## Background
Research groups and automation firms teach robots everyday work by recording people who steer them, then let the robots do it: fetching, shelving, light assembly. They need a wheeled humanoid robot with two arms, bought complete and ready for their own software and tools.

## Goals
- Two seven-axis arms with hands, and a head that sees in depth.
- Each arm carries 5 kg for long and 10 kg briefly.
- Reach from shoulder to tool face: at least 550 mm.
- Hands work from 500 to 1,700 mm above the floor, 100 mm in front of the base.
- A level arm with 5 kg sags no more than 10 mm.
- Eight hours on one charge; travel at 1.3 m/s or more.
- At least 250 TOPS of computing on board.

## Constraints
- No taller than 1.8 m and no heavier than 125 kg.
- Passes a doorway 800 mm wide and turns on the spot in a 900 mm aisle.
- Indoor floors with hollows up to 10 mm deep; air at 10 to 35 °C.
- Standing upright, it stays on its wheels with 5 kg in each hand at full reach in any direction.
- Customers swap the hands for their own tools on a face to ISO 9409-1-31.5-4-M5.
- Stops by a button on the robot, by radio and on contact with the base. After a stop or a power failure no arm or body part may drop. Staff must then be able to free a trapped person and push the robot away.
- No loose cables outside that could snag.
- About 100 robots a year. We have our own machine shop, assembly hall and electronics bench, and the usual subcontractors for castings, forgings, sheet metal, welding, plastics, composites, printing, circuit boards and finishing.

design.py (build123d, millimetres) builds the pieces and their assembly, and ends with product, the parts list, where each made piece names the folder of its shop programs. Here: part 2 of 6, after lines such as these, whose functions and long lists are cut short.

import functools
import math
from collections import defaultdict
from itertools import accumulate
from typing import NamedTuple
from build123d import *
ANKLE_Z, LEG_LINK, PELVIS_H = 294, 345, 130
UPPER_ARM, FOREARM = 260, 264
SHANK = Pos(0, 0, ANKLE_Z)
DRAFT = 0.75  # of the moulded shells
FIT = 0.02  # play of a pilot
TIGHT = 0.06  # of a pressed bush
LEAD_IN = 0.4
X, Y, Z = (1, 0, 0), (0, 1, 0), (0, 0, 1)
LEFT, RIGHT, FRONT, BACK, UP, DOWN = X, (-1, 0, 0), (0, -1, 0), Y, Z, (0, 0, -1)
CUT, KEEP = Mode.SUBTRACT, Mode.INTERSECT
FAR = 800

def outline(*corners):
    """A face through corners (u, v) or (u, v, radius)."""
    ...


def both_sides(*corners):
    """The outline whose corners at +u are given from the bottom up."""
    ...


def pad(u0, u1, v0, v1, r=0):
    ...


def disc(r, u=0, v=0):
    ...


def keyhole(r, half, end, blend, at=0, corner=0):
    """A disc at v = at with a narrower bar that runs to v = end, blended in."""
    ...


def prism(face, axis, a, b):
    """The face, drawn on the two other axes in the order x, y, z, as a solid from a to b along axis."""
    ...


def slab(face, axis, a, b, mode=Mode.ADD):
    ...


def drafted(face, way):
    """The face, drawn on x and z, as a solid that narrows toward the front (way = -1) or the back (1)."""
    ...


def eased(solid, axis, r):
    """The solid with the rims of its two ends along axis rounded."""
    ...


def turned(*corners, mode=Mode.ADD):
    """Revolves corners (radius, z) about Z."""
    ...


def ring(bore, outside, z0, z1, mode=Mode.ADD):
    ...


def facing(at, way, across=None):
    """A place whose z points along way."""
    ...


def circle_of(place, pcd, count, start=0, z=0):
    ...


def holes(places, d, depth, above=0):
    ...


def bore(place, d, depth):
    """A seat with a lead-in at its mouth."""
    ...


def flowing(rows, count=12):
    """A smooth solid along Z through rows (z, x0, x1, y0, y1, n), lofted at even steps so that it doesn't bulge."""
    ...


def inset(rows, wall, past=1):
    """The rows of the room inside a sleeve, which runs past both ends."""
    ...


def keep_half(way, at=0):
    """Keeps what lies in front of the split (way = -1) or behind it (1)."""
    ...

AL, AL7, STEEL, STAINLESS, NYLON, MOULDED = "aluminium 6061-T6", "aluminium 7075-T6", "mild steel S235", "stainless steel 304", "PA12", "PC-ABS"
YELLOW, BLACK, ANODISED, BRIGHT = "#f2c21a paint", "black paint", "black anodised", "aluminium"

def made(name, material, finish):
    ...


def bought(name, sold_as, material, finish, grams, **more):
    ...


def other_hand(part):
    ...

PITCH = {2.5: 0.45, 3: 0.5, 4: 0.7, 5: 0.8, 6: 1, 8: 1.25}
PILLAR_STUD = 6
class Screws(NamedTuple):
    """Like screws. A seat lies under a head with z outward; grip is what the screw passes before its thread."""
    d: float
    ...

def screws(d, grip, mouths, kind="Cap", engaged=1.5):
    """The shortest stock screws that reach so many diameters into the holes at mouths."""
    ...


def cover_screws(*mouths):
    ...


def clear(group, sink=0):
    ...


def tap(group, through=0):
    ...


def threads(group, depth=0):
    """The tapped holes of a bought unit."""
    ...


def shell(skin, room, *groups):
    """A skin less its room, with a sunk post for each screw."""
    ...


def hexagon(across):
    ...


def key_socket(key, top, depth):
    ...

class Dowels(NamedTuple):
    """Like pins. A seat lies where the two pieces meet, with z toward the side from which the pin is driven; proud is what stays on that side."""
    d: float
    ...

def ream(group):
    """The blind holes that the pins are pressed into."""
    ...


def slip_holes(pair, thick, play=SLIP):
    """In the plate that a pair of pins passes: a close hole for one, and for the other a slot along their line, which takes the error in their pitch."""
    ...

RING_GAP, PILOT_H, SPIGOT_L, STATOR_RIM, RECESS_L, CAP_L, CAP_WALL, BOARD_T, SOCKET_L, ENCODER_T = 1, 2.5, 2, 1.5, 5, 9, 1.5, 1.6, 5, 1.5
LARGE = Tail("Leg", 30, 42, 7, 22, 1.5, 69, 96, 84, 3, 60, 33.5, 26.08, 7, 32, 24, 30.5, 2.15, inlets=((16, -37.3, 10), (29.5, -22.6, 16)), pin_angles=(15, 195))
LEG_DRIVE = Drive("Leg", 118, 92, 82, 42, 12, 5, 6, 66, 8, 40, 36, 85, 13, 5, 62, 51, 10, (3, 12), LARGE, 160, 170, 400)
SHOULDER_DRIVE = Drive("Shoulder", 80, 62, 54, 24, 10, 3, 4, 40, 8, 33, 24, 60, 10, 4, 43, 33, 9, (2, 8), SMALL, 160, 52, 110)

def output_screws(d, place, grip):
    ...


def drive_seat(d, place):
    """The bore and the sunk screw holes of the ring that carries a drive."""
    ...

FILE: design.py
# ---------------------------------------------------------------- skin of the chassis
BASE_X, BASE_Y, BASE_R = 273, 334, 95
SKIRT_Z, COVER_Z, DECK_Z = 27, 153, 207
COVER_T, PANEL_T = 3, 3
COVER_ROWS = [(COVER_Z, 0), (190, 2), (196, 7), (DECK_Z + COVER_T, 44)]  # height, and how far the wall has drawn in
PANEL_IN = 52
EDGE_Z, EDGE_OUT = (23, 63), 7
BASE_CAMERA_Z, BASE_WINDOW = 176, (88, 22)
BEVEL_Y, BEVEL_ANGLE = 331, 120
LIDAR_AT, LIDAR_D, LIDAR_TOP = (148, -200), 44, 246


def base_plan(drawn_in):
    return pad(drawn_in - BASE_X, BASE_X - drawn_in, drawn_in - BASE_Y, BASE_Y - drawn_in, BASE_R - drawn_in)


def cover_skin(wall=0):
    slants = [Vector(b[0] - a[0], b[1] - a[1]).normalized() for a, b in zip(COVER_ROWS, COVER_ROWS[1:])] + [Vector(0, 1)]
    shifts = [Vector(wall, bool(wall)), *((a + b) * (wall / (1 + a.dot(b))) for a, b in zip(slants, slants[1:]))]
    solid = Solid.make_loft([(Pos(0, 0, z - by.Y) * base_plan(d + by.X)).outer_wire() for (z, d), by in zip(COVER_ROWS, shifts)], ruled=True)
    return solid.fillet(10 - wall, [e for e in solid.edges() if abs((e @ 0).Z - (e @ 1).Z) < 0.01 and e.center().Z > COVER_Z])


# ---------------------------------------------------------------- skin of the leg
DRUM_R, HIP_R = 66, 68
CHEEK_IN, CHEEK_OUT, KNEE_BOSS_X = 72.2, 105, 70.8
SHANK_HALF, THIGH_HALF, THIGH_X = 54, 50, 70
NOTCH_X, NOTCH_Z, BRIDGE_Z = 51.5, 52, (104, 172)
FLARE_Z = (212, 280)
FORK_Z, FORK_R = 268, 42
ANKLE_DRUM_R, ANKLE_DRUM_X, ANKLE_NECK = 64, 50, 48
PELVIS_X, COLUMN_TOP = 71, 119
PELVIS_ROWS = [(0, PELVIS_X, HIP_R, 14), (16, 70.9, 67.9, 19), (32, 70.4, 67.7, 33), (48, 69, 67.4, 50), (64, 67.5, 67.1, 62), (80, 67, 67, 66)]  # height, half width, half depth, corner
CAP_R, CAP_T = 54, 10
EDGE_R = 5
FOOT_Z = 224


def leg_link(side, front, wall):
    """A link by its outlines from the side and from the front, with the rims of its flanks rounded."""
    solid = (prism(side, X, -120, 120) & drafted(front, -1)).solid()
    rims = [e for f in solid.faces() if abs(f.normal_at().X) > 0.5 for e in f.edges()]
    return solid.fillet(EDGE_R - wall, [e for e in rims if sum(e.is_same(o) for o in rims) == 1])


@functools.cache
def shank_skin(wall=0):
    r, half = DRUM_R - wall, SHANK_HALF - wall
    side = (keyhole(r, half, LEG_LINK / 2, 20 + wall) + keyhole(r, half, LEG_LINK / 2, 20 + wall, at=LEG_LINK)).clean().face()
    low, top = BRIDGE_Z[0] - 1.5 * wall, BRIDGE_Z[1] - wall
    window = prism(both_sides((0, top + 0.3), (12 - wall / 2, top), (SHANK_HALF + 1 - wall / 2, low), (90, low), (90, 500)), X, -90, 90)
    between = lambda x: drafted(pad(-x - min(wall, 2), x + min(wall, 2), 0, 600), 1)
    boss = prism(disc(r + 6, 0, LEG_LINK + 6), X, -90, 90)  # the cheeks are thicker at the knee
    with BuildPart() as skin:
        add(leg_link(side, pad(wall - CHEEK_OUT, CHEEK_OUT - wall, -100, 500), wall))
        add((window & between(CHEEK_IN)).cut(boss), mode=CUT)
        add(boss & between(KNEE_BOSS_X), mode=CUT)
        add(drafted(pad(-NOTCH_X - wall, NOTCH_X + wall, -100, NOTCH_Z - wall), 1), mode=CUT)
    return skin.solid()


@functools.cache
def thigh_skin(wall=0):
    half, gap = THIGH_HALF - wall, CHEEK_IN + min(wall, 2)
    side = (keyhole(DRUM_R - wall, half, LEG_LINK / 2, 16 + wall) + keyhole(HIP_R - wall, half, LEG_LINK / 2, 8 + wall, at=LEG_LINK)).clean().face()
    front = both_sides((THIGH_X - wall, -90), (THIGH_X - wall, FLARE_Z[0] + wall / 4, 110 + wall), (CHEEK_OUT - wall, FLARE_Z[1] + wall / 4, 30 - wall), (CHEEK_OUT - wall, 450))
    with BuildPart() as skin:
        add(leg_link(side, front, wall))
        add(drafted(pad(-gap, gap, FORK_Z + FORK_R + 2, 600) if wall else pad(-gap, gap, FORK_Z, 600, FORK_R), 1), mode=CUT)
    return skin.solid()


@functools.cache
def pelvis_skin(wall=0):
    drum = eased(prism(disc(HIP_R - wall), X, wall - PELVIS_X, PELVIS_X - wall), X, PELVIS_ROWS[0][-1] - wall)
    sections = [(Pos(0, 0, z) * pad(wall - x, x - wall, wall - y, y - wall, r - wall)).outer_wire() for z, x, y, r in PELVIS_ROWS]
    with BuildPart() as skin:
        add(drum & prism(pad(-FAR, FAR, -FAR, FAR), Z, -FAR, 0))
        add(Solid.make_loft(sections))
        add(Solid.extrude(Face(sections[-1]), (0, 0, COLUMN_TOP + wall - PELVIS_ROWS[-1][0])))
    return skin.solid()


@functools.cache
def ankle_skin(wall=0):
    return prism(keyhole(ANKLE_DRUM_R - wall, ANKLE_NECK - wall, FOOT_Z - ANKLE_Z + 0.3 - wall, 6 + wall), X, -ANKLE_DRUM_X - wall, ANKLE_DRUM_X + wall)


# ---------------------------------------------------------------- skin of the torso
TORSO_ROWS = [  # height above the waist, how it faces (-1 down, 1 up); corners (x, y) of the chest, its flank, the side, the rear flank and the back
    (-3, -1, (48, -72), (72, -52), (82, -22), (72, 52), (48, 72)),
    (2, -0.8, (64, -80), (85, -59), (93, -26), (85, 60), (60, 82)),
    (15, -0.3, (73, -86), (92, -63), (99, -28), (92, 66), (64, 90)),
    (80, 0, (86, -92), (105, -67), (113, -30), (104, 74), (66, 104)),
    (89, 0, (84, -95), (107, -67), (116, -30), (106, 75), (66, 105)),
    (139, 0, (55, -119), (119, -66), (131, -32), (116, 76), (64, 112)),
    (154, 0, (49, -122), (115, -74), (131, -34), (114, 80), (64, 113)),
    (274, 0.2, (49, -107), (112, -73), (131, -34), (112, 78), (62, 106)),
    (308, 0.6, (66, -87), (114, -60), (130, -28), (114, 64), (66, 88)),
    (326, 0.9, (80, -66), (116, -45), (128, -20), (116, 47), (80, 66)),
    (339, 1, (50, -54), (66, -40), (73, -18), (66, 42), (50, 56)),
    (351, 1, (32, -46), (50, -33), (57, -14), (50, 35), (32, 48)),
]
COLLAR_R, COLLAR_Z = 71, -9
SIDE_PANEL = [(133, 132), (117, 165), (111, 235), (114, 295), (130, 332)]  # its edge from the front
LIGHT_Z, LIGHT_W = (186, 224), 6


@functools.cache
def torso_skin(wall=0):
    sections, slope = [], math.tan(math.radians(DRAFT))
    leans = [(0.5, -1), (0.9, -0.6), (1, -0.25), (1, 0), (1, 0.25), (0.9, 0.6), (0.5, 1)]
    for z, faces, chest, flank, side, rear, back in TORSO_ROWS:
        corners = [chest, flank, side, (side[0] - side[1] * (1.5 + 3 * max(faces, 0) ** 2) * slope, 0), (side[0], -side[1]), rear, back]
        plan = both_sides(*((x - wall * u, y - wall * v, (16 - wall) * bool(y)) for (x, y), (u, v) in zip(corners, leans)))
        sections.append(Pos(0, 0, z - wall * faces) * plan.outer_wire())
    low, top = TORSO_ROWS[0][0] + wall + 0.1, TORSO_ROWS[-1][0] - wall - 0.1
    return (Solid.make_loft(sections, ruled=True) & prism(both_sides((0, low), (150, low + 150 * slope), (150, top - 150 * slope), (0, top)), X, -150, 150)).solid()


def side_panel_zone(gap, way=0):
    """What the side panel takes; the chest (way = -1) and the back (1) leave it with draft."""
    edge = [Vector(x + gap, z) for x, z in SIDE_PANEL]
    face = Face(Wire([Edge.make_spline(edge), *Wire.make_polygon([edge[-1], (200, edge[-1].Y), (200, edge[0].Y), edge[0]], close=False).edges()]))
    run = Vector(abs(way) * math.tan(math.radians(DRAFT)), way or 1, 0) * 150
    return Solid.extrude(Pos(-run) * (Plane.XZ * face), run * 2)


# ---------------------------------------------------------------- skin of the head, from the nodding axis
HEAD_ROWS = [(-40, -47, 47, -44, 58, 3.2), (-22, -52, 52, -60, 72, 3.4), (8, -56, 56, -67, 80, 3.6), (44, -58, 58, -70, 83, 3.6), (74, -58, 58, -69, 81, 3.4),
             (90, -55, 55, -63, 73, 3), (100, -43, 43, -52, 59, 2.5), (106, -26, 26, -36, 40, 2.2), (109, -8, 8, -14, 16, 2)]
CREST_ROWS = [(64, -20, 20, -67, 20, 4), (88, -24, 24, -69, 30, 4), (103, -24, 24, -62, 24, 3.4), (111, -19, 19, -50, 6, 2.6), (114, -7, 7, -36, -14, 2)]
EAR_ROWS = [(50, -34, 66, 2, 86, 2.8), (60, -28, 60, 8, 80, 2.8), (65, -12, 46, 22, 66, 2.4)]  # out from the middle; fore and aft; up
EYE_Z, BASELINE, VISOR_R, LENS_D, LENS_BEZEL = 44, 60, 16, 18, 23
CHIN_Z, SKULL_Y = -24, 64


@functools.cache
def head_skin(wall=0):
    rows = inset(HEAD_ROWS, wall)
    return flowing([(z - wall * max(0, min(1.4, (z - 74) / 24)), *rest) for z, *rest in rows], 16)


def visor_face(grow=0):
    x, r = BASELINE / 2 - 2, VISOR_R + grow
    return Pos(0, EYE_Z) * Face(Wire([
        Edge.make_three_point_arc((x, -r), (x + r, 0), (x, r)), Edge.make_three_point_arc((x, r), (0, r + 2), (-x, r)),
        Edge.make_three_point_arc((-x, r), (-x - r, 0), (-x, -r)), Edge.make_spline([(-x, -r), (0, 4 - r), (x, -r)], [(1, 0), (1, 0)])]))


# ---------------------------------------------------------------- skin of the arm
TWIST_Z = -127
UPPER_ROWS = [(TWIST_Z + 0.5, -52, 52, -55, 55, 2.5), (-90, -54, 54, -59, 59, 2.55), (-44, -54, 54, -62, 62, 2.6), (0, -54, 54, -63, 63, 2.6), (26, -54, 54, -60, 60, 2.6), (46, -54, 54, -50, 50, 2.6)]
FORK_TOP_R, FORK_GAP, FORK_FLOOR, ARMPIT = 41, 44, -44, -84
SLEEVE_ROWS = [(-216, -43, 47, -44, 44, 2.3), (-175, -46, 49, -48, 48, 2.3), (TWIST_Z - 1, -52, 52, -55, 55, 2.5)]
STEM_ROWS, STEM_SEAM_Z = [(-250, -31, 31, -23, 34, 3), (-190, -33, 33, -24, 36, 3), (-141, -33, 33, -29, 36, 2.6)], -156
ELBOW_R = 39
STEM_LEAD, HOOD_R = Pos(0, 0, -188) * Rot(0, -130, 0), 4
FORE_R, FORE_Z = 40, (-122, -42)
FORE_CHEEK_ROWS = [(-123, 6, 55, -32, 32, 3.8), (-70, 4, 59, -36, 36, 3.6), (-10, 2, 60, -40, 40, 3.2), (16, 2, 59, -37, 37, 3.2), (33, 10, 53, -25, 25, 3), (41, 22, 44, -9, 9, 2.4)]
FORE_FACET = [(47, -130), (52, -60, 300), (52, 22, 40), (41, 46)]  # the cheek's outer face, from the front; it meets the rim in a crease
ROD_SPAN, OVAL_R, OVAL_Y = 89.5, 39, (-68, -38)


@functools.cache
def upper_arm_skin(wall=0):
    r = FORK_TOP_R - wall
    front = outline((-70, -140), (70, -140), (70, FORK_FLOOR - wall), (r, FORK_FLOOR - wall), (r, r, r), (-r, r, r), (-r, ARMPIT - wall / 2), (-70, ARMPIT - 18 - wall))
    with BuildPart() as skin:
        add(flowing(inset(UPPER_ROWS, wall), 9))
        slab(front, Y, -80, 80, KEEP)
    return skin.solid()


@functools.cache
def oval_skin(wall=0):
    r = OVAL_R - wall
    solid = prism(pad(-r, r, -FOREARM - r, ROD_SPAN - FOREARM + r, r), Y, OVAL_Y[0] + wall, OVAL_Y[1] + wall)
    return solid.fillet(9 - wall, solid.faces().sort_by(Axis.Y)[0].edges())


# ---------------------------------------------------------------- skin of the hand, from the root of the palm
PALM_ROWS = [(-92, -13, 18, -42, 42, 4.5), (-73, -18, 23, -43, 43, 4), (-41, -24, 25, -40, 40, 3.2), (-15, -24, 24, -32, 32, 2.6), (0, -23, 23, -24, 24, 2.1)]
HAND_BACK_X, HAND_BACK_Z = 7, -6


# ---------------------------------------------------------------- chassis
FLOOR_Z, FLOOR_T, DECK_T, SKIRT_T = 70, 10, 12, 1.5
FLOOR_TOP, DECK_UNDER = FLOOR_Z + FLOOR_T, DECK_Z - DECK_T
WEB_X, WEB_T, WEB_Y = 160, 10, 250
DECK_X, DECK_Y = 198, 272
WHEEL_R, WHEEL_W, TRACK = 85, 50, 446
ARM_PLAY, ARM_T, ARM_PIVOT, ARM_STOP, ARM_TRAVEL = 0.3, 25, (-170, 42), (-100, 100), 6.5  # the pivot lies low, so that braking hardly unloads the wheel
LUG_R, LUG_HALF = 15, 30
ARM_X = WEB_X + WEB_T + ARM_PLAY
PIVOT_D, PIVOT_L, PIVOT_HEAD, BUSH_D = 16, ARM_T + 2 * ARM_PLAY, 24, 18
STOP_PIN_D, STOP_PIN_L, STOP_PIN_M, STOP_PIN_THREAD = 10, 30, 8, 13
SPRING_Y, SPRING_Z, SPRING_D, SPRING_WIRE, SPRING_SEAT = 0, 145, 21, 2.5, 6.5
SPRING_COILS, SPRING_PRELOAD = 13, 28  # 4.7 N/mm: 175 N on each wheel with its own weight, and 120 N in a 12 mm dip
SPRING_L = DECK_UNDER - SPRING_Z + 2 * SPRING_SEAT
SPRING_X = ARM_X + ARM_T / 2
CASTER_AT, CASTER_R, CASTER_TRAIL, CASTER_W, CASTER_GAP, CASTER_M = (178, 272), 30, 22, 28, 4, 10
HUB_PILOT, HUB_PCD = 18, 34
PANEL_HOLE, SWITCH_X, SWITCH_Z, SWITCH_R, SWITCH_L = 22.4, 60, 116, 18, 42
SWITCHES = {name: facing((k * SWITCH_X, -BASE_Y, SWITCH_Z), FRONT) for k, name in enumerate(("Main switch", "Wheel release button", "Charge socket", "Leg release switch"), -1)}
RELEASE_L = 30
EDGE_LEAD, EDGE_WAY_Y, EDGE_HOLE, LEAD_HOLE, TRUNK_HOLE = (-105, 48), 310, 6, 12, 15
EDGE_WAY = Pos(EDGE_LEAD[0], -EDGE_WAY_Y, FLOOR_TOP)
HALF_TURNS = [Rot(0, 0, 0), Rot(0, 0, 180)]
WHEEL_FACE = facing((ARM_X + ARM_T, 0, WHEEL_R), RIGHT, UP)
UNITS = {"Battery": ((0, 150), (300, 200, 108)), "Wheel driver": ((-70, -185), (150, 97, 31)), "Converter": ((85, -200), (110, 74, 32)),  # place on the floor, size
         "Contactor": ((110, -100), (56, 48, 58)), "Converter fuse": ((110, -144), (56, 30, 22)), "Safety relay": ((-115, -70), (45, 100, 70)), "Network switch": ((0, 27), (100, 40, 28))}
POWER_BOARD, POWER_HOLES, SPACER_H = (100, 76), (90, 66), 6
BASE_BOARD = Pos(0, -50, FLOOR_TOP)
FOOT_X, FOOT_Y, FOOT_EDGE_R, FOOT_WAY = 128, 88, 4, (-46, 0)
CAMERA_SIZE, CAMERA_Y, MOUNT_Y = (92, 24, 26), 328, DECK_Y - 10
CAMERA_TOP = BASE_CAMERA_Z + CAMERA_SIZE[2] / 2


def unit_screws(name):
    (x, y), (w, d, _) = UNITS[name]
    spots = [(-1, -1), (1, 1), (-1, 1), (1, -1)][:4 if name == "Battery" else 2]
    return screws(6 if name == "Battery" else 4, FLOOR_T, [facing((x + u * (w / 2 - 12), y + v * (d / 2 - 12), FLOOR_TOP), DOWN) for u, v in spots], engaged=1.25)


def board_mounts(place):
    return screws(3, SPACER_H + BOARD_T, [place * Pos(u * POWER_HOLES[0] / 2, v * POWER_HOLES[1] / 2, 0) for u in (1, -1) for v in (1, -1)], engaged=1.4)


WEB_BOTTOM = screws(6, FLOOR_T, [facing((u * (WEB_X + WEB_T / 2), y, FLOOR_TOP), DOWN) for u in (1, -1) for y in (-240, -215, 115, 215)])
WEB_TOP = screws(6, DECK_T - 6.5, [facing((u * (WEB_X + WEB_T / 2), y, DECK_UNDER), UP) for u in (1, -1) for y in (-225, -70, 70, 225)])
PIVOT_SCREW = screws(8, 2, [Pos(0, 0, PIVOT_L)])
HUB_SCREWS = screws(6, ARM_T - 6.3, circle_of(WHEEL_FACE, HUB_PCD, 4, 45))
SKIRT_SCREWS = screws(4, SKIRT_T, [facing((u * (BASE_X - SKIRT_T), y, FLOOR_Z + FLOOR_T / 2), (u, 0, 0)) for u in (1, -1) for y in (-30, -200)], "Button")
PANEL_SCREWS = screws(4, COVER_T + PANEL_T, [facing((u * 180, y, DECK_Z), UP) for u in (1, -1) for y in (-130, 130)], "Button")
FOOT_SCREWS = screws(8, FOOT_Z - DECK_Z - 8.5, [facing((x, v * 76, DECK_Z), UP) for v in (1, -1) for x in (-88, 0, 88)], engaged=1.4)
LIDAR = Pos(*LIDAR_AT, DECK_Z)
LIDAR_SCREWS = screws(3, DECK_T, [LIDAR * facing((0, v * 15, 0), DOWN) for v in (1, -1)], engaged=1.3)
MOUNT_SCREWS = screws(4, DECK_UNDER - CAMERA_TOP, [facing((u * 22, -MOUNT_Y, DECK_UNDER), DOWN) for u in (1, -1)])
CAMERA_SCREWS = screws(3, 3, [facing((u * 22, 17 - CAMERA_Y, CAMERA_TOP), UP) for u in (1, -1)])


def both_ends(group):
    return group._replace(seats=[turn * seat for turn in HALF_TURNS for seat in group.seats])


@made("Floor plate", STEEL, "black paint")
def make_floor_plate():
    with BuildPart() as floor:
        slab(base_plan(SKIRT_T), Z, FLOOR_Z, FLOOR_TOP)
        outer, (lug0, lug1) = WEB_X + WEB_T, (ARM_PIVOT[0] + v * (LUG_HALF + 3) for v in (-1, 1))
        well = outline((WEB_X - 4, lug0, 4), (outer + 44, lug0, 10), (outer + 44, -100, 10), (TRACK / 2 + 30, -100, 10), (TRACK / 2 + 30, 100, 10), (outer, 100, 10),
                       (outer, 14, 4), (WEB_X - 45, 14, 10), (WEB_X - 45, -14, 10), (outer, -14, 4), (outer, lug1, 4), (WEB_X - 4, lug1, 4))  # for lug, arm, wheel and cable
        add([prism(well, Z, FLOOR_Z, FLOOR_TOP), prism(well, Z, FLOOR_Z, FLOOR_TOP).mirror(Plane.YZ)], mode=CUT)
        for turn in HALF_TURNS:
            for y in (MOUNT_Y, MOUNT_Y + 24):  # air, and a driver's way to the camera mount; too narrow for a finger
                slab(turn * pad(-140, 140, y - 5.5, y + 5.5, 5.5), Z, FLOOR_Z, FLOOR_TOP, CUT)
            holes([turn * EDGE_WAY], LEAD_HOLE, FLOOR_T)
        slab(pad(-110, 110, 85, 205, 20), Z, FLOOR_Z, FLOOR_TOP, CUT)
        for group in (WEB_BOTTOM, *map(unit_screws, UNITS)):
            clear(group)
        holes([Pos(u * CASTER_AT[0], v * CASTER_AT[1], FLOOR_TOP) for u in (1, -1) for v in (1, -1)], CASTER_M, FLOOR_T)
        tap(board_mounts(BASE_BOARD), FLOOR_T)
        tap(both_ends(SKIRT_SCREWS))
    return floor.part


@made("Chassis web", AL, BRIGHT)
def make_chassis_web():
    with BuildPart() as web:
        slab(pad(-WEB_Y, WEB_Y, FLOOR_TOP, DECK_UNDER, 3), X, WEB_X, WEB_X + WEB_T)
        (y, z), r = ARM_PIVOT, LUG_R
        slab(outline((y - LUG_HALF, FLOOR_TOP), (y - r + 2, z - r, r - 1), (y + r - 2, z - r, r - 1), (y + LUG_HALF, FLOOR_TOP)), X, WEB_X, WEB_X + WEB_T)
        for y0, y1 in ((-232, -125), (-78, -28), (28, 100), (130, 232)):
            slab(pad(y0, y1, FLOOR_TOP + 26, DECK_UNDER - 22, 12), X, WEB_X, WEB_X + WEB_T, CUT)
        slab(pad(-12, 12, FLOOR_Z - 8, FLOOR_TOP + 28, 10), X, WEB_X, WEB_X + WEB_T, CUT)  # way for the motor's cable
        holes([facing((WEB_X + WEB_T, *ARM_PIVOT), LEFT)], PIVOT_D, WEB_T)
        holes([facing((WEB_X + WEB_T, *ARM_STOP), LEFT)], STOP_PIN_M, WEB_T)
        tap(WEB_BOTTOM.only(0, 1, 2, 3))
        tap(WEB_TOP.only(0, 1, 2, 3))
    return web.part


@made("Deck plate", AL, BRIGHT)
def make_deck_plate():
    with BuildPart() as deck:
        slab(pad(-DECK_X, DECK_X, -DECK_Y, DECK_Y, 30), Z, DECK_UNDER, DECK_Z)
        for turn in HALF_TURNS:
            slab(turn * pad(-112, 112, 122, 236, 20), Z, DECK_UNDER, DECK_Z, CUT)
            holes([turn * LIDAR], LEAD_HOLE, DECK_T)
        holes([Pos(*FOOT_WAY, DECK_Z)], TRUNK_HOLE, DECK_T)
        holes([facing((u * SPRING_X, SPRING_Y, DECK_UNDER), DOWN) for u in (1, -1)], SPRING_D + 0.5, SPRING_SEAT)
        clear(WEB_TOP, 6.5)
        clear(both_ends(LIDAR_SCREWS))
        for group in (PANEL_SCREWS, FOOT_SCREWS, both_ends(MOUNT_SCREWS)):
            tap(group, DECK_T)
    return deck.part


def wheel_arm():
    (py, pz), (sy, sz) = ARM_PIVOT, ARM_STOP
    with BuildPart() as arm:
        slab(outline((py - LUG_R, pz - LUG_R, 14), (py + 25, pz - LUG_R, 60), (28, WHEEL_R - 30, 24), (28, SPRING_Z, 14), (-28, SPRING_Z, 30), (sy - 18, sz + 16, 24), (py - LUG_R, pz + 9, 14)), X, ARM_X, ARM_X + ARM_T)
        holes([facing((ARM_X + ARM_T, py, pz), LEFT)], BUSH_D, ARM_T)
        holes([facing((ARM_X + ARM_T, sy, sz), LEFT)], STOP_PIN_D + 2 * ARM_TRAVEL, ARM_T)
        holes([facing((ARM_X + ARM_T, 0, WHEEL_R), LEFT)], HUB_PILOT, ARM_T)
        holes([Pos(SPRING_X, SPRING_Y, SPRING_Z)], SPRING_D + 0.5, SPRING_SEAT)
        clear(HUB_SCREWS, 6.3)
    return arm.part


@made("Left wheel arm", AL, ANODISED)
def make_left_wheel_arm():
    return wheel_arm()


@made("Right wheel arm", AL, ANODISED)
def make_right_wheel_arm():
    return other_hand(wheel_arm())


@made("Wheel spring", "spring steel", "blackened steel")
def make_wheel_spring():
    with BuildPart() as spring:
        ring(SPRING_D - 2 * SPRING_WIRE, SPRING_D, 0, SPRING_L)
    return spring.part


@made("Arm pivot", "steel C45", "blackened steel")
def make_arm_pivot():
    r = (PIVOT_D - FIT) / 2
    with BuildPart() as pin:
        turned((0, -WEB_T - 3), (PIVOT_HEAD / 2, -WEB_T - 3), (PIVOT_HEAD / 2, -WEB_T), (r, -WEB_T), (r, PIVOT_L - LEAD_IN), (r - LEAD_IN, PIVOT_L), (0, PIVOT_L))
        tap(PIVOT_SCREW)
    return pin.part


@bought("Pivot washer", "large washer ISO7093 M8, 24 x 2", "steel", "zinc steel", 6)
def make_pivot_washer():
    with BuildPart() as washer:
        ring(8.4, PIVOT_HEAD, 0, PIVOT_SCREW.grip)
    return washer.part


@bought("Shoulder screw", "shoulder screw 10 x 30, M8, ISO 7379, 12.9", "alloy steel", "blackened steel", 33, threads=[{"male": True, "d": STOP_PIN_M, "pitch": PITCH[STOP_PIN_M], "from": [0, 0, 0], "to": [0, 0, -STOP_PIN_THREAD]}])
def make_shoulder_screw():
    r, top = (STOP_PIN_D - FIT) / 2, STOP_PIN_L + 7
    with BuildPart() as screw:
        turned((0, -STOP_PIN_THREAD), (STOP_PIN_M / 2, -STOP_PIN_THREAD), (STOP_PIN_M / 2, 0), (r, 0), (r, STOP_PIN_L), (8, STOP_PIN_L), (8, top), (0, top))
        key_socket(5, top, 4)
    return screw.part


@bought("Arm bush", "wrapped bush 16 x 18 x 25, ptfe lined", "bronze", "bronze", 10)
def make_arm_bush():
    with BuildPart() as bush:
        ring(PIVOT_D + 2 * FIT, BUSH_D + TIGHT, 0, ARM_T)
    return bush.part


HUB_MOTOR = "hub servo motor 170 x 50 with encoder, parking brake and polyurethane tyre, 48 V, 300 W"
HUB_GAP = TRACK / 2 - WHEEL_W / 2 - ARM_X - ARM_T


@bought("Hub motor stator", HUB_MOTOR, "steel and copper", "grey steel", 1900, threads=threads(HUB_SCREWS.seen_from(WHEEL_FACE)))
def make_hub_motor_stator():
    with BuildPart() as core:
        turned((5, 6), ((HUB_PILOT - FIT) / 2, 6), ((HUB_PILOT - FIT) / 2, 0), (24, 0), (24, -HUB_GAP - 10), (60, -HUB_GAP - 10), (60, -HUB_GAP - 40), (0, -HUB_GAP - 40), (0, -14), (5, -14))
        tap(HUB_SCREWS.seen_from(WHEEL_FACE))
    return core.part


@bought("Hub motor wheel", HUB_MOTOR, "polyurethane on aluminium", "black rubber", 1700)
def make_hub_motor_wheel():
    near, far = -HUB_GAP, -HUB_GAP - WHEEL_W
    with BuildPart() as wheel:
        turned((24.1, near), (WHEEL_R, near, 20), (WHEEL_R, far, 20), (56, far), (54, far + 3), (0, far + 3), (0, far + 9.8), (60.5, far + 9.8), (60.5, near - 9.8), (24.1, near - 9.8))
    return wheel.part


CASTER = "twin wheel swivel castor 60 mm with M10 x 15 stem, 60 kg"
CASTER_NUT, CASTER_PITCH, CASTER_THREAD = 4, 1.5, 15

@bought("Caster stem", CASTER, "steel", "zinc steel", 36, threads=[{"male": True, "d": CASTER_M, "pitch": CASTER_PITCH, "from": [0, 0, FLOOR_Z], "to": [0, 0, FLOOR_Z + CASTER_THREAD]}])
def make_caster_stem():
    with BuildPart() as stem:
        slab(hexagon(19), Z, FLOOR_Z - CASTER_NUT, FLOOR_Z)
        turned((0, FLOOR_Z + CASTER_THREAD), (CASTER_M / 2, FLOOR_Z + CASTER_THREAD), (CASTER_M / 2, 61), (8, 61), (8, 58), (0, 58))
    return stem.part


@bought("Caster body", CASTER, "steel", "black paint", 110)
def make_caster_body():
    with BuildPart() as body:
        slab(outline((-16, 64), (-16, 50, 4), (CASTER_TRAIL - 6, CASTER_R - 14, 10), (CASTER_TRAIL + 16, CASTER_R - 6, 10), (16, 64)), X, 0.2 - CASTER_GAP / 2, CASTER_GAP / 2 - 0.2)
        turned((0, FLOOR_Z - CASTER_NUT - 0.1), (16, FLOOR_Z - CASTER_NUT - 0.1), (16, 61), (9.5, 56.5), (0, 56.5))
        turned((0, 57.9), (8.1, 57.9), (8.1, 61.1), (5.1, 61.1), (5.1, FLOOR_Z), (0, FLOOR_Z), mode=CUT)
        holes([facing((CASTER_GAP, CASTER_TRAIL, CASTER_R), LEFT)], 8.1, 2 * CASTER_GAP)
        for u in (1, -1):
            slab(disc(CASTER_R + 0.8, CASTER_TRAIL, CASTER_R), X, u * (CASTER_GAP / 2 - 0.2), u * 30, CUT)
    return body.part


@bought("Caster wheels", CASTER, "polyurethane", "black rubber", 170)
def make_caster_wheels():
    near, far = CASTER_GAP / 2, CASTER_GAP / 2 + CASTER_W
    with BuildPart() as wheels:
        turned((0, -far), (CASTER_R, -far, 5), (CASTER_R, -near, 5), (4, -near), (4, near), (CASTER_R, near, 5), (CASTER_R, far, 5), (0, far))
    return wheels.part


def floor_unit(name, ribs=0):
    (x, y), (w, d, h) = UNITS[name]
    with BuildPart() as unit:
        slab(pad(-w / 2, w / 2, -d / 2, d / 2, 5), Z, 0, h)
        if ribs:
            with Locations((0, 0, h)), GridLocations(w / (ribs + 1), 1, ribs, 1):
                Box(4, d, 12, mode=CUT)
        tap(unit_screws(name).seen_from(Pos(x, y, FLOOR_TOP)))
    return unit.part


def unit_threads(name):
    return threads(unit_screws(name).seen_from(Pos(*UNITS[name][0], FLOOR_TOP)))


@bought("Battery", "lithium-ion battery 48 V 50 Ah with protection board, thermistor, 60 A fuse, and a charge port with its own 25 A fuse that is dead without a charger", "cased cells", "#24508c paint", 14000, threads=unit_threads("Battery"))
def make_battery():
    return floor_unit("Battery")


@bought("Wheel driver", "two-channel hub servo driver 48 V, 2 x 15 A, with brake resistor, two safe torque off inputs and a brake release input", "aluminium", ANODISED, 430, threads=unit_threads("Wheel driver"))
def make_wheel_driver():
    return floor_unit("Wheel driver", 9)


@bought("Converter", "DC converter 48 V to 24 V, 15 A, 360 W", "aluminium", BRIGHT, 450, threads=unit_threads("Converter"))
def make_converter():
    return floor_unit("Converter", 7)


@bought("Converter fuse", "fuse 58 V 15 A in a covered bolt-down holder", "PA6-GF30", "black plastic", 45, threads=unit_threads("Converter fuse"))
def make_converter_fuse():
    return floor_unit("Converter fuse")


@bought("Contactor", "DC contactor 100 A with precharge, coil 24 V 2 W", "PA6-GF30", "black plastic", 200, threads=unit_threads("Contactor"))
def make_contactor():
    return floor_unit("Contactor")


@bought("Safety relay", "two-channel safety relay 24 V 2 W with radio stop receiver, two pulsed outputs and 8 A contacts", "PC", "#e0b000 plastic", 220, threads=unit_threads("Safety relay"))
def make_safety_relay():
    return floor_unit("Safety relay")


@bought("Network switch", "six-port gigabit Ethernet switch with power over Ethernet, 24 V 3 W", "aluminium", ANODISED, 160, threads=unit_threads("Network switch"))
def make_network_switch():
    return floor_unit("Network switch")


def power_board():
    with BuildPart() as board:
        slab(pad(-POWER_BOARD[0] / 2, POWER_BOARD[0] / 2, -POWER_BOARD[1] / 2, POWER_BOARD[1] / 2), Z, 0, BOARD_T)
        holes(board_mounts(Pos(0, 0, BOARD_T)).mouths, 3.2, BOARD_T)
    return board.part


@made("Base power board", "FR4", "green")
def make_base_power_board():
    return power_board()


@made("Chest power board", "FR4", "green")
def make_chest_power_board():
    return power_board()


@bought("Board spacer", "spacer sleeve 3.2 x 6 x 6", "PA6", "white plastic", 0.2)
def make_board_spacer():
    with BuildPart() as spacer:
        ring(3.2, 6, 0, SPACER_H)
    return spacer.part


def skirt(switches):
    with BuildPart() as half:
        slab((base_plan(0) - base_plan(SKIRT_T)).face(), Z, SKIRT_Z, COVER_Z - 0.5)
        keep_half(-1, -0.35)
        clear(SKIRT_SCREWS)
        holes([facing((EDGE_LEAD[0], -BASE_Y, EDGE_LEAD[1]), FRONT)], EDGE_HOLE, SKIRT_T)
        if switches:
            holes(list(SWITCHES.values()), PANEL_HOLE, SKIRT_T)
    return half.part


@made("Front skirt", "aluminium 5052-H32", BLACK)
def make_front_skirt():
    return skirt(False)


@made("Rear skirt", "aluminium 5052-H32", BLACK)
def make_rear_skirt():
    return skirt(True)


@bought("Safety edge", "rubber safety edge 40 x 7 with switching strip, self-adhesive, 1130 long", "rubber EPDM", "black rubber", 330)
def make_safety_edge():
    with BuildPart() as edge:
        add(eased(prism(base_plan(-EDGE_OUT), Z, *EDGE_Z), Z, EDGE_OUT - 1))
        slab(base_plan(0), Z, *EDGE_Z, CUT)
        keep_half(-1, -0.35)
    return edge.part


def panel_thread(d, length, proud=0):
    return [{"male": True, "d": d, "pitch": 1, "from": [0, 0, proud], "to": [0, 0, -length]}]


@bought("Main switch", "battery isolator switch 48 V 63 A for a 22 mm hole", "PC", "#c0281e plastic", 70, threads=panel_thread(22, SKIRT_T, 4.5))
def make_main_switch():
    with BuildPart() as switch:
        turned((0, -SWITCH_L), (SWITCH_R, -SWITCH_L), (SWITCH_R, -SKIRT_T), (11, -SKIRT_T), (11, 4.5), (0, 4.5))
        slab(pad(-3, 3, -9, 9, 2), Z, 4.5, EDGE_OUT)
    return switch.part


@bought("Charge socket", "round charging socket with shrouded contacts, 2 poles, 60 V 25 A, for a 22 mm hole", "zinc", "nickel", 40, threads=panel_thread(22, 12))
def make_charge_socket():
    with BuildPart() as socket:
        turned((0, -26), (10, -26), (10, -12), (11, -12), (11, 0), (14, 0), (14, 4), (8, 4), (8, -8), (0, -8))
    return socket.part


@bought("Socket cap", "rubber sealing cap for a 16 mm socket", "rubber EPDM", "black rubber", 3)
def make_socket_cap():
    with BuildPart() as cap:
        turned((0, 4), (6.7, 4), (6.7, -1), (7.6, -1), (8.5, 0.5), (8.5, 4), (14, 4), (14, EDGE_OUT, 2), (0, EDGE_OUT))
    return cap.part


@bought("Wheel release button", "panel push button 22 mm, latching, flush, one closing and one opening contact, 5 A", "stainless steel 303", "bright steel", 35, threads=panel_thread(22, 12))
def make_wheel_release_button():
    with BuildPart() as button:
        turned((0, -RELEASE_L), (9.5, -RELEASE_L), (9.5, -12), (11, -12), (11, 0), (12.5, 0), (12.5, 1), (11, 2), (8, 2), (8, 1.6), (0, 1.6))
    return button.part


@bought("Leg release switch", "flush key switch 22 mm, spring return, one closing contact, 3 A", "zinc", "chrome", 45, threads=panel_thread(22, 12))
def make_leg_release_switch():
    with BuildPart() as switch:
        turned((0, -RELEASE_L), (9.5, -RELEASE_L), (9.5, -12), (11, -12), (11, 0), (12.5, 0), (12.5, 2), (11, 3.5), (0, 3.5))
        slab(pad(-1, 1, -4, 4), Z, -8, 3.5, CUT)  # keyway
    return switch.part


@bought("Panel nut", "panel nut M22 x 1", "brass", "nickel", 6, threads=[{"male": False, "d": 22, "pitch": 1, "from": [0, 0, 0], "to": [0, 0, 4]}])
def make_panel_nut():
    with BuildPart() as nut:
        slab(hexagon(27), Z, 0, 4)
        Hole(11)
    return nut.part


def deck_openings(z0, z1):
    slab(pad(-FOOT_X - 1, FOOT_X + 1, -FOOT_Y - 1, FOOT_Y + 1, 13), Z, z0, z1, CUT)
    for turn in HALF_TURNS:
        slab(turn * disc(LIDAR_D / 2 + 1, *LIDAR_AT), Z, z0, z1, CUT)
    clear(PANEL_SCREWS)


def base_window(grow=0):
    x, r = BASE_WINDOW[0] / 2 + grow, BASE_WINDOW[1] / 2 + grow
    return pad(-x, x, BASE_CAMERA_Z - r, BASE_CAMERA_Z + r, r)


@made("Base cover", "ABS", YELLOW)
def make_base_cover():
    rise = BASE_Y - BEVEL_Y
    bevel = Solid.make_loft([(Plane.XZ.offset(BEVEL_Y + out) * base_window(out * math.tan(math.radians(BEVEL_ANGLE / 2)))).outer_wire() for out in (0, rise)], ruled=True)
    with BuildPart() as cover:
        shell(cover_skin(), cover_skin(COVER_T))
        deck_openings(DECK_Z - 1, DECK_Z + COVER_T)
        slab(base_window(), Y, -FAR, FAR, CUT)
        add([turn * bevel for turn in HALF_TURNS], mode=CUT)
    return cover.part


@made("Top panel", "ABS", "black plastic")
def make_top_panel():
    with BuildPart() as panel:
        slab(base_plan(PANEL_IN), Z, DECK_Z + COVER_T, DECK_Z + COVER_T + PANEL_T)
        deck_openings(DECK_Z, FOOT_Z)
    return panel.part


@bought("Lidar", "2D lidar 44 mm, 360 degrees, Ethernet, 24 V 2 W", "PC", "black plastic", 75, threads=threads(LIDAR_SCREWS.seen_from(LIDAR)))
def make_lidar():
    r, h = LIDAR_D / 2, LIDAR_TOP - DECK_Z
    with BuildPart() as lidar:
        turned((0, 0), (r, 0), (r, 0.45 * h), (r - 1, 0.45 * h), (r - 1, h - 6), (r, h - 6), (r, h, 3), (0, h))
        tap(LIDAR_SCREWS.seen_from(LIDAR))
    return lidar.part


@bought("Chassis camera", "depth camera 92 x 24 x 26 with tilt sensor, Ethernet, 24 V 3 W", "aluminium", "black plastic", 90, threads=threads(CAMERA_SCREWS))
def make_chassis_camera():
    w, d, h = CAMERA_SIZE
    with BuildPart() as camera:
        slab(pad(-w / 2, w / 2, CAMERA_TOP - h, CAMERA_TOP, h / 2 - 1), Y, -CAMERA_Y, d - CAMERA_Y)
        holes([facing((x, -CAMERA_Y, BASE_CAMERA_Z), FRONT) for x in (-28, 0, 28)], 10, 0.6)
        tap(CAMERA_SCREWS)
    return camera.part


@made("Camera mount", NYLON, BLACK)
def make_camera_mount():
    with BuildPart() as mount:
        slab(pad(-30, 30, 10 - CAMERA_Y, 18 - DECK_Y, 5), Z, CAMERA_TOP, DECK_UNDER)
        slab(pad(-13, 13, 26 - CAMERA_Y, -DECK_Y - 2, 4), Z, CAMERA_TOP, DECK_UNDER, CUT)
        clear(MOUNT_SCREWS)
        clear(CAMERA_SCREWS, 6)
    return mount.part


# ---------------------------------------------------------------- leg
LEG_OUT_X, HUB_L, HUB_D, SIDE_T, SIDE_R, IDLER_T = 50, 25, 80, 12, 46, 8
SIDE_X = LEG_OUT_X + HUB_L
RING_X = (LEG_OUT_X + LEG_DRIVE.ring_z, LEG_OUT_X - RING_GAP)
RING_R, IDLER_X = 61, -51
AXLE_L, AXLE_FLANGE, AXLE_FLANGE_T, AXLE_PCD, AXLE_BORE = SIDE_X + SIDE_T + IDLER_X - IDLER_T, 54, 6, 43, 22
OUTER_CHEEK_X, OUTER_CHEEK_R = (108, FOOT_X), 65
AXLE_FLOAT = 0.3  # the ankle's axles take their place from their bearings, and are then screwed and bonded to the cheeks, so that its three bearings are in line
SHELL_HOLE_R, IDLER_SEAT = 42, LARGE.bearing + FIT
BRIDGE_Y, BRIDGE_BLOCK = 36, (80, 114)
YOKE_Y, YOKE_Z = 42, (214, 254, 273)
WAIST_BEARING_D = 55  # bore
WAIST_BEARING_OD = 120  # outer diameter
WAIST_BEARING_B = 15  # width
WAIST_BEARING_PITCH = 85  # rollers' circle
WAIST_BEARING_ROLLER = 6.0  # roller diameter, about
WAIST_BEARING_N = 8  # holes in each ring
WAIST_BEARING_PCI = 65  # inner ring's holes' circle
WAIST_BEARING_TH = 5  # inner ring's thread, right through
WAIST_BEARING_PCO = 105  # outer ring's holes' circle
WAIST_BEARING_HOLE = 5.5  # outer ring's screw hole
WAIST_BEARING_HEAD = 9.5  # counterbore diameter
WAIST_BEARING_SINK = 5.4  # counterbore depth
BLOCK_Y, BLOCK_Z, BLOCK_TOP, BLOCK_BORE = 38, 72, PELVIS_H - WAIST_BEARING_B - 1, 49
TIE_D, TIE_AT = 18, [(-27, 125), (27, 125)]
LEG_OUT, ANKLE_OUT = facing((LEG_OUT_X, 0, 0), LEFT, UP), facing((LEG_OUT_X, 0, 0), LEFT, DOWN)
UPPER_END, HUB_WAY = Pos(0, 0, LEG_LINK), facing((HUB_D / 2, 0, HUB_L / 2 + 2), LEFT)
IDLER_AXLE, CHEEK_AXLE = facing((IDLER_X - IDLER_T, 0, 0), RIGHT, UP), facing((OUTER_CHEEK_X[0], 0, 0), RIGHT, UP)
FOOT_TOP, FOOT_UNDER = FOOT_Z - ANKLE_Z, DECK_Z - ANKLE_Z
WAIST_OUT = facing((0, 0, 0), DOWN, LEFT)
WAIST_INNER = WAIST_OUT * Rot(0, 0, 180 / WAIST_BEARING_N)
WAIST_PLATE_Z, TORQUE_ARM_GAP = (1, 11), 0.5
WAIST_LIFT = WAIST_PLATE_Z[1] + TORQUE_ARM_GAP - RING_GAP  # the waist drive stands on the pelvis block, clear of the waist plate
WAIST_DRIVE = Pos(0, 0, WAIST_LIFT) * WAIST_OUT

LEG_SCREWS = output_screws(LEG_DRIVE, LEG_OUT, HUB_L + SIDE_T)
ANKLE_RING_SCREWS = screws(8, FOOT_Z - DECK_Z - 8.5, [facing((sum(RING_X) / 2, y, FOOT_TOP), DOWN) for y in (-36, -12, 12, 36)])
OUTER_CHEEK_SCREWS = screws(6, FOOT_Z - DECK_Z - 6.5, [facing((sum(OUTER_CHEEK_X) / 2 - 1, y, FOOT_TOP), DOWN) for y in (-40, 40)])
ANKLE_COVER_SCREWS = screws(2.9, 5, [facing((-10, v * 42, FOOT_TOP), DOWN) for v in (1, -1)], "Tapping", 2)
ANKLE_CAP_SCREWS = cover_screws(*(facing((OUTER_CHEEK_X[1], v * 42, 0), LEFT) for v in (1, -1)))
BRIDGE_SCREWS = screws(6, SIDE_T, [facing((SIDE_X, v * 27, z), LEFT) for v in (1, -1) for z in (BRIDGE_BLOCK[0] + 8, BRIDGE_BLOCK[1] - 8)])
SHANK_PILLARS = [Screws(3, PILLAR_STUD, 0, [facing((u * (SIDE_X + SIDE_T), v * 34, z), (u, 0, 0)) for v in (1, -1) for z in (135, 255)]) for u in (1, -1)]
THIGH_DRIVE_SCREWS = screws(8, LEG_DRIVE.ring_t, [facing((RING_X[0], v * 31, z), LEFT) for v in (1, -1) for z in (YOKE_Z[0] + 9, YOKE_Z[1] - 11)])
THIGH_IDLER_SCREWS = screws(6, IDLER_T - 3, [facing((IDLER_X, v * 31, YOKE_Z[0] + 10), RIGHT) for v in (1, -1)])
TIE_DRIVE_SCREWS = screws(6, LEG_DRIVE.ring_t, [facing((RING_X[0], y, z), LEFT) for y, z in TIE_AT])
TIE_IDLER_SCREWS = screws(6, IDLER_T, [facing((IDLER_X, y, z), RIGHT) for y, z in TIE_AT])
HIP_CHEEK_SCREWS = screws(8, SIDE_T - 8.3, [facing((SIDE_X, y, sum(YOKE_Z[1:]) / 2), LEFT) for y in (-17, 17)])
THIGH_PILLARS = [Screws(3, PILLAR_STUD, 0, [facing((x, v * 32, z), way) for v in (1, -1) for z in (90, 180)]) for x, way in ((RING_X[1], LEFT), (IDLER_X - IDLER_T, RIGHT))]
PILLARS = {"shank": list(zip(SHANK_PILLARS, (15, 15))), "thigh": list(zip(THIGH_PILLARS, (18, 8)))}
PELVIS_DRIVE_SCREWS = screws(8, LEG_DRIVE.ring_t - 5, [facing((RING_X[0], v * 27, z), LEFT) for v in (1, -1) for z in (BLOCK_Z + 8, BLOCK_TOP - 8)])
PELVIS_IDLER_SCREWS = screws(5, IDLER_T - 5.2, [facing((IDLER_X, v * 14, BLOCK_TOP - 9), RIGHT) for v in (1, -1)])
PELVIS_SHELL_SCREWS = cover_screws(facing((RING_X[1], -24, 66), LEFT), facing((IDLER_X - IDLER_T, -12, 66), RIGHT))
WAIST_SCREWS = output_screws(SHOULDER_DRIVE, Pos(0, 0, PELVIS_H) * WAIST_DRIVE, 10)
WAIST_INNER_SCREWS = screws(WAIST_BEARING_TH, 15, circle_of(WAIST_INNER, WAIST_BEARING_PCI, WAIST_BEARING_N, 0, WAIST_BEARING_B), engaged=2)
WAIST_PLATE_SCREWS = screws(WAIST_BEARING_TH, WAIST_BEARING_B - WAIST_BEARING_SINK, circle_of(WAIST_OUT, WAIST_BEARING_PCO, WAIST_BEARING_N)).only(0, 1, 3, 4, 5, 7)  # two holes lie under the torso plates

# Pairs of pins locate the plates of a link, so that its torque doesn't hang on friction. They are pressed into the blind holes only.
ANKLE_RING_DOWELS = Dowels(6, 20, 10, [facing((sum(RING_X) / 2, y, FOOT_TOP), DOWN) for y in (-24, 24)])
OUTER_CHEEK_DOWELS = Dowels(6, 20, 10, [facing((sum(OUTER_CHEEK_X) / 2 - 1, y, FOOT_TOP), DOWN) for y in (-20, 20)])
BRIDGE_DOWELS = Dowels(6, 20, 10, [facing((SIDE_X, v * 27, sum(BRIDGE_BLOCK) / 2), LEFT) for v in (1, -1)])
THIGH_DRIVE_DOWELS = Dowels(6, 20, 10, [facing((RING_X[0], v * 31, sum(YOKE_Z[:2]) / 2 - 1), LEFT) for v in (1, -1)])
THIGH_IDLER_DOWELS = Dowels(6, 16, IDLER_T, [facing((IDLER_X, v * 31, YOKE_Z[1] - 10), RIGHT) for v in (1, -1)])
HIP_CHEEK_DOWELS = Dowels(8, 24, SIDE_T, [facing((SIDE_X, v * 33, sum(YOKE_Z[1:]) / 2), LEFT) for v in (1, -1)])
PELVIS_DRIVE_DOWELS = Dowels(8, 24, LEG_DRIVE.ring_t, [facing((RING_X[0], v * 30, (BLOCK_Z + BLOCK_TOP) / 2), LEFT) for v in (1, -1)])
PELVIS_IDLER_DOWELS = Dowels(6, 16, IDLER_T, [facing((IDLER_X, v * 14, BLOCK_Z + 9), RIGHT) for v in (1, -1)])


def axle_screws(place, grip):
    return screws(4, grip, circle_of(place * Rot(180, 0, 0), AXLE_PCD, 3))


def front_and_back(group):
    """Screws in front, and those at the back that mirror them."""
    flip = lambda v: (v.X, -v.Y, v.Z)
    return group._replace(seats=[*group.seats, *(facing(flip(s.position), flip(s.z_axis.direction)) for s in group.seats)])


def idler_bearing_seat(place):
    bore(place * facing((-SIDE_X - SIDE_T, 0, 0), RIGHT), IDLER_SEAT, LARGE.bearing_w)
    holes([place * facing((-SIDE_X - SIDE_T, 0, 0), RIGHT)], LARGE.bearing - 3, SIDE_T)


def hub_seat(place):
    bore(place * facing((SIDE_X + SIDE_T, 0, 0), LEFT), IDLER_SEAT, SIDE_T)  # takes the hub's pilot and, at the ankle, a bearing
    clear(LEG_SCREWS.seen_from(place.inverse())._replace(grip=SIDE_T))


def axle_seat():
    holes([IDLER_AXLE], LARGE.shaft, IDLER_T)
    clear(axle_screws(IDLER_AXLE, 4), IDLER_T - 4)


@made("Ankle foot", AL, ANODISED)
def make_ankle_foot():
    with BuildPart() as foot:
        slab(pad(-FOOT_X, FOOT_X, -FOOT_Y, FOOT_Y, 12), Z, FOOT_UNDER, FOOT_TOP)
        slab(both_sides((FOOT_Y, FOOT_UNDER), (FOOT_Y, FOOT_TOP, FOOT_EDGE_R)), X, -FOOT_X, FOOT_X, KEEP)
        holes([Pos(*FOOT_WAY, FOOT_TOP)], TRUNK_HOLE, FOOT_Z - DECK_Z)
        clear(FOOT_SCREWS.seen_from(SHANK), 8.5)
        for group in (ANKLE_RING_SCREWS, both_ends(OUTER_CHEEK_SCREWS), ANKLE_COVER_SCREWS):
            clear(group, FOOT_Z - DECK_Z - group.grip)
        for pair in (ANKLE_RING_DOWELS, *(OUTER_CHEEK_DOWELS.seen_from(turn) for turn in HALF_TURNS)):
            slip_holes(pair, FOOT_Z - DECK_Z)
    return foot.part


@made("Ankle ring", AL7, ANODISED)
def make_ankle_ring():
    with BuildPart() as plate:
        slab(keyhole(RING_R, 44, FOOT_TOP, 12), X, *RING_X)
        drive_seat(LEG_DRIVE, ANKLE_OUT)
        tap(ANKLE_RING_SCREWS)
        ream(ANKLE_RING_DOWELS)
    return plate.part


@made("Ankle cheek", AL, ANODISED)
def make_ankle_cheek():
    inner, outer = OUTER_CHEEK_X
    with BuildPart() as cheek:
        slab(keyhole(OUTER_CHEEK_R, 56, FOOT_TOP, 20), X, inner, outer)
        holes([facing((outer, 0, 0), LEFT)], 64, outer - inner - IDLER_T)
        holes([CHEEK_AXLE], LARGE.shaft + AXLE_FLOAT, IDLER_T)
        clear(axle_screws(CHEEK_AXLE, IDLER_T))
        tap(OUTER_CHEEK_SCREWS)
        ream(OUTER_CHEEK_DOWELS)
        tap(ANKLE_CAP_SCREWS)
    return cheek.part


@made("Leg hub", AL7, BRIGHT)
def make_leg_hub():
    pilot, spigot, way = LEG_DRIVE.pilot / 2, SIDE_T - LARGE.bearing_w, 17
    with BuildPart() as hub:
        turned((pilot + LEAD_IN, 0), (HUB_D / 2 - 0.5, 0), (HUB_D / 2, 0.5), (HUB_D / 2, HUB_L - 0.5), (HUB_D / 2 - 0.5, HUB_L), (pilot - FIT / 2, HUB_L), (pilot - FIT / 2, HUB_L + spigot - LEAD_IN),
               (pilot - LEAD_IN, HUB_L + spigot), (way + 2, HUB_L + spigot), (way + 2, PILOT_H + 1), (pilot, PILOT_H + 1), (pilot, LEAD_IN))
        clear(LEG_SCREWS.seen_from(LEG_OUT))
        holes([HUB_WAY], TRUNK_HOLE, HUB_D / 2)  # way out for the trunk
    return hub.part


@made("Stub axle", "steel C45", "blackened steel")
def make_stub_axle():
    r = (LARGE.shaft - FIT) / 2
    with BuildPart() as axle:
        turned((AXLE_BORE / 2, -3), (r - LEAD_IN, -3), (r, LEAD_IN - 3), (r, 0), (AXLE_FLANGE / 2, 0), (AXLE_FLANGE / 2, AXLE_FLANGE_T), (r, AXLE_FLANGE_T), (r, AXLE_L - 0.6), (r - 0.6, AXLE_L), (AXLE_BORE / 2, AXLE_L))
        tap(axle_screws(Pos(), 4), AXLE_FLANGE_T)
    return axle.part


def shank_side(u):
    x0, x1 = u * SIDE_X, u * (SIDE_X + SIDE_T)
    turn = HALF_TURNS[u < 0]
    slab(pad(-SIDE_R, SIDE_R, -SIDE_R, LEG_LINK + SIDE_R, SIDE_R), X, x0, x1)
    slab(pad(-22, 22, 126, 280, 22), X, x0, x1, CUT)
    clear(BRIDGE_SCREWS.seen_from(turn))
    slip_holes(BRIDGE_DOWELS.seen_from(turn), SIDE_T)
    tap(SHANK_PILLARS[u < 0], SIDE_T)


@made("Shank drive side", AL7, ANODISED)
def make_shank_drive_side():
    with BuildPart() as side:
        shank_side(1)
        for end in (Pos(), UPPER_END):
            hub_seat(end)
    return side.part


@made("Shank idler side", AL, ANODISED)
def make_shank_idler_side():
    with BuildPart() as side:
        shank_side(-1)
        for end in (Pos(), UPPER_END):
            idler_bearing_seat(end)
    return side.part


@made("Shank bridge", AL, ANODISED)
def make_shank_bridge():
    with BuildPart() as bridge:
        slab(pad(-SIDE_X, SIDE_X, -BRIDGE_Y, BRIDGE_Y, 2), Z, *BRIDGE_BLOCK)
        for u in (1, -1):
            slab(pad(*sorted((u * 4, u * 64)), -20, 20, 10), Z, *BRIDGE_BLOCK, CUT)
        tap(both_ends(BRIDGE_SCREWS))
        ream(both_ends(BRIDGE_DOWELS))
    return bridge.part


@made("Thigh drive side", AL7, ANODISED)
def make_thigh_drive_side():
    with BuildPart() as side:
        slab(keyhole(RING_R, 44, YOKE_Z[1], 22), X, *RING_X)
        slab(pad(-15, 15, 76, 200, 15), X, *RING_X, CUT)
        drive_seat(LEG_DRIVE, LEG_OUT)
        clear(THIGH_DRIVE_SCREWS)
        slip_holes(THIGH_DRIVE_DOWELS, LEG_DRIVE.ring_t)
        clear(TIE_DRIVE_SCREWS)
        tap(THIGH_PILLARS[0], LEG_DRIVE.ring_t)
    return side.part


@made("Thigh idler side", AL, ANODISED)
def make_thigh_idler_side():
    with BuildPart() as side:
        slab(both_sides((YOKE_Y, -YOKE_Y, YOKE_Y), (YOKE_Y, YOKE_Z[1])), X, IDLER_X - IDLER_T, IDLER_X)
        slab(pad(-15, 15, 44, 200, 15), X, IDLER_X - IDLER_T, IDLER_X, CUT)
        axle_seat()
        clear(THIGH_IDLER_SCREWS, 3)
        slip_holes(THIGH_IDLER_DOWELS, IDLER_T)
        clear(TIE_IDLER_SCREWS)
        tap(THIGH_PILLARS[1], IDLER_T)
    return side.part


@made("Thigh tie", AL, BRIGHT)
def make_thigh_tie():
    length, r = RING_X[0] - IDLER_X, TIE_D / 2
    with BuildPart() as tie:
        turned((0, 0), (r - 0.5, 0), (r, 0.5), (r, length - 0.5), (r - 0.5, length), (0, length))
        tap(TIE_DRIVE_SCREWS._replace(seats=[Pos(0, 0, length + TIE_DRIVE_SCREWS.grip), facing((0, 0, -TIE_DRIVE_SCREWS.grip), DOWN)]))
    return tie.part


@made("Thigh yoke", AL, ANODISED)
def make_thigh_yoke():
    with BuildPart() as yoke:
        slab(pad(IDLER_X, RING_X[0], -YOKE_Y, YOKE_Y), Z, *YOKE_Z[:2])
        slab(pad(-SIDE_X, SIDE_X, -YOKE_Y, YOKE_Y), Z, *YOKE_Z[1:])
        slab(pad(IDLER_X + 9, RING_X[0] - 9, -22, 22, 11), Z, YOKE_Z[0], YOKE_Z[2] - 6, CUT)
        for group in (THIGH_DRIVE_SCREWS, THIGH_IDLER_SCREWS, both_ends(HIP_CHEEK_SCREWS)):
            tap(group)
        for group in (THIGH_DRIVE_DOWELS, THIGH_IDLER_DOWELS, both_ends(HIP_CHEEK_DOWELS)):
            ream(group)
    return yoke.part


def hip_cheek(u):
    slab(both_sides((YOKE_Y, YOKE_Z[1]), (YOKE_Y + 2, LEG_LINK + YOKE_Y + 2, YOKE_Y + 1)), X, u * SIDE_X, u * (SIDE_X + SIDE_T))
    clear(HIP_CHEEK_SCREWS.seen_from(HALF_TURNS[u < 0]), SIDE_T - HIP_CHEEK_SCREWS.grip)
    slip_holes(HIP_CHEEK_DOWELS.seen_from(HALF_TURNS[u < 0]), SIDE_T)


@made("Hip drive cheek", AL7, ANODISED)
def make_hip_drive_cheek():
    with BuildPart() as cheek:
        hip_cheek(1)
        hub_seat(UPPER_END)
        slab(pad(-7, 7, YOKE_Z[1] - 10, YOKE_Z[1] + 40, 7), X, SIDE_X, SIDE_X + SIDE_T, CUT)  # way for the trunk
    return cheek.part


@made("Hip idler cheek", AL, ANODISED)
def make_hip_idler_cheek():
    with BuildPart() as cheek:
        hip_cheek(-1)
        idler_bearing_seat(UPPER_END)
    return cheek.part


@made("Pelvis ring", AL7, ANODISED)
def make_pelvis_ring():
    with BuildPart() as plate:
        slab(keyhole(RING_R, BLOCK_Y, BLOCK_TOP, 16, corner=3), X, *RING_X)
        drive_seat(LEG_DRIVE, LEG_OUT)
        clear(PELVIS_DRIVE_SCREWS, LEG_DRIVE.ring_t - PELVIS_DRIVE_SCREWS.grip)
        slip_holes(PELVIS_DRIVE_DOWELS, LEG_DRIVE.ring_t)
        tap(front_and_back(PELVIS_SHELL_SCREWS.only(0)), LEG_DRIVE.ring_t)
    return plate.part
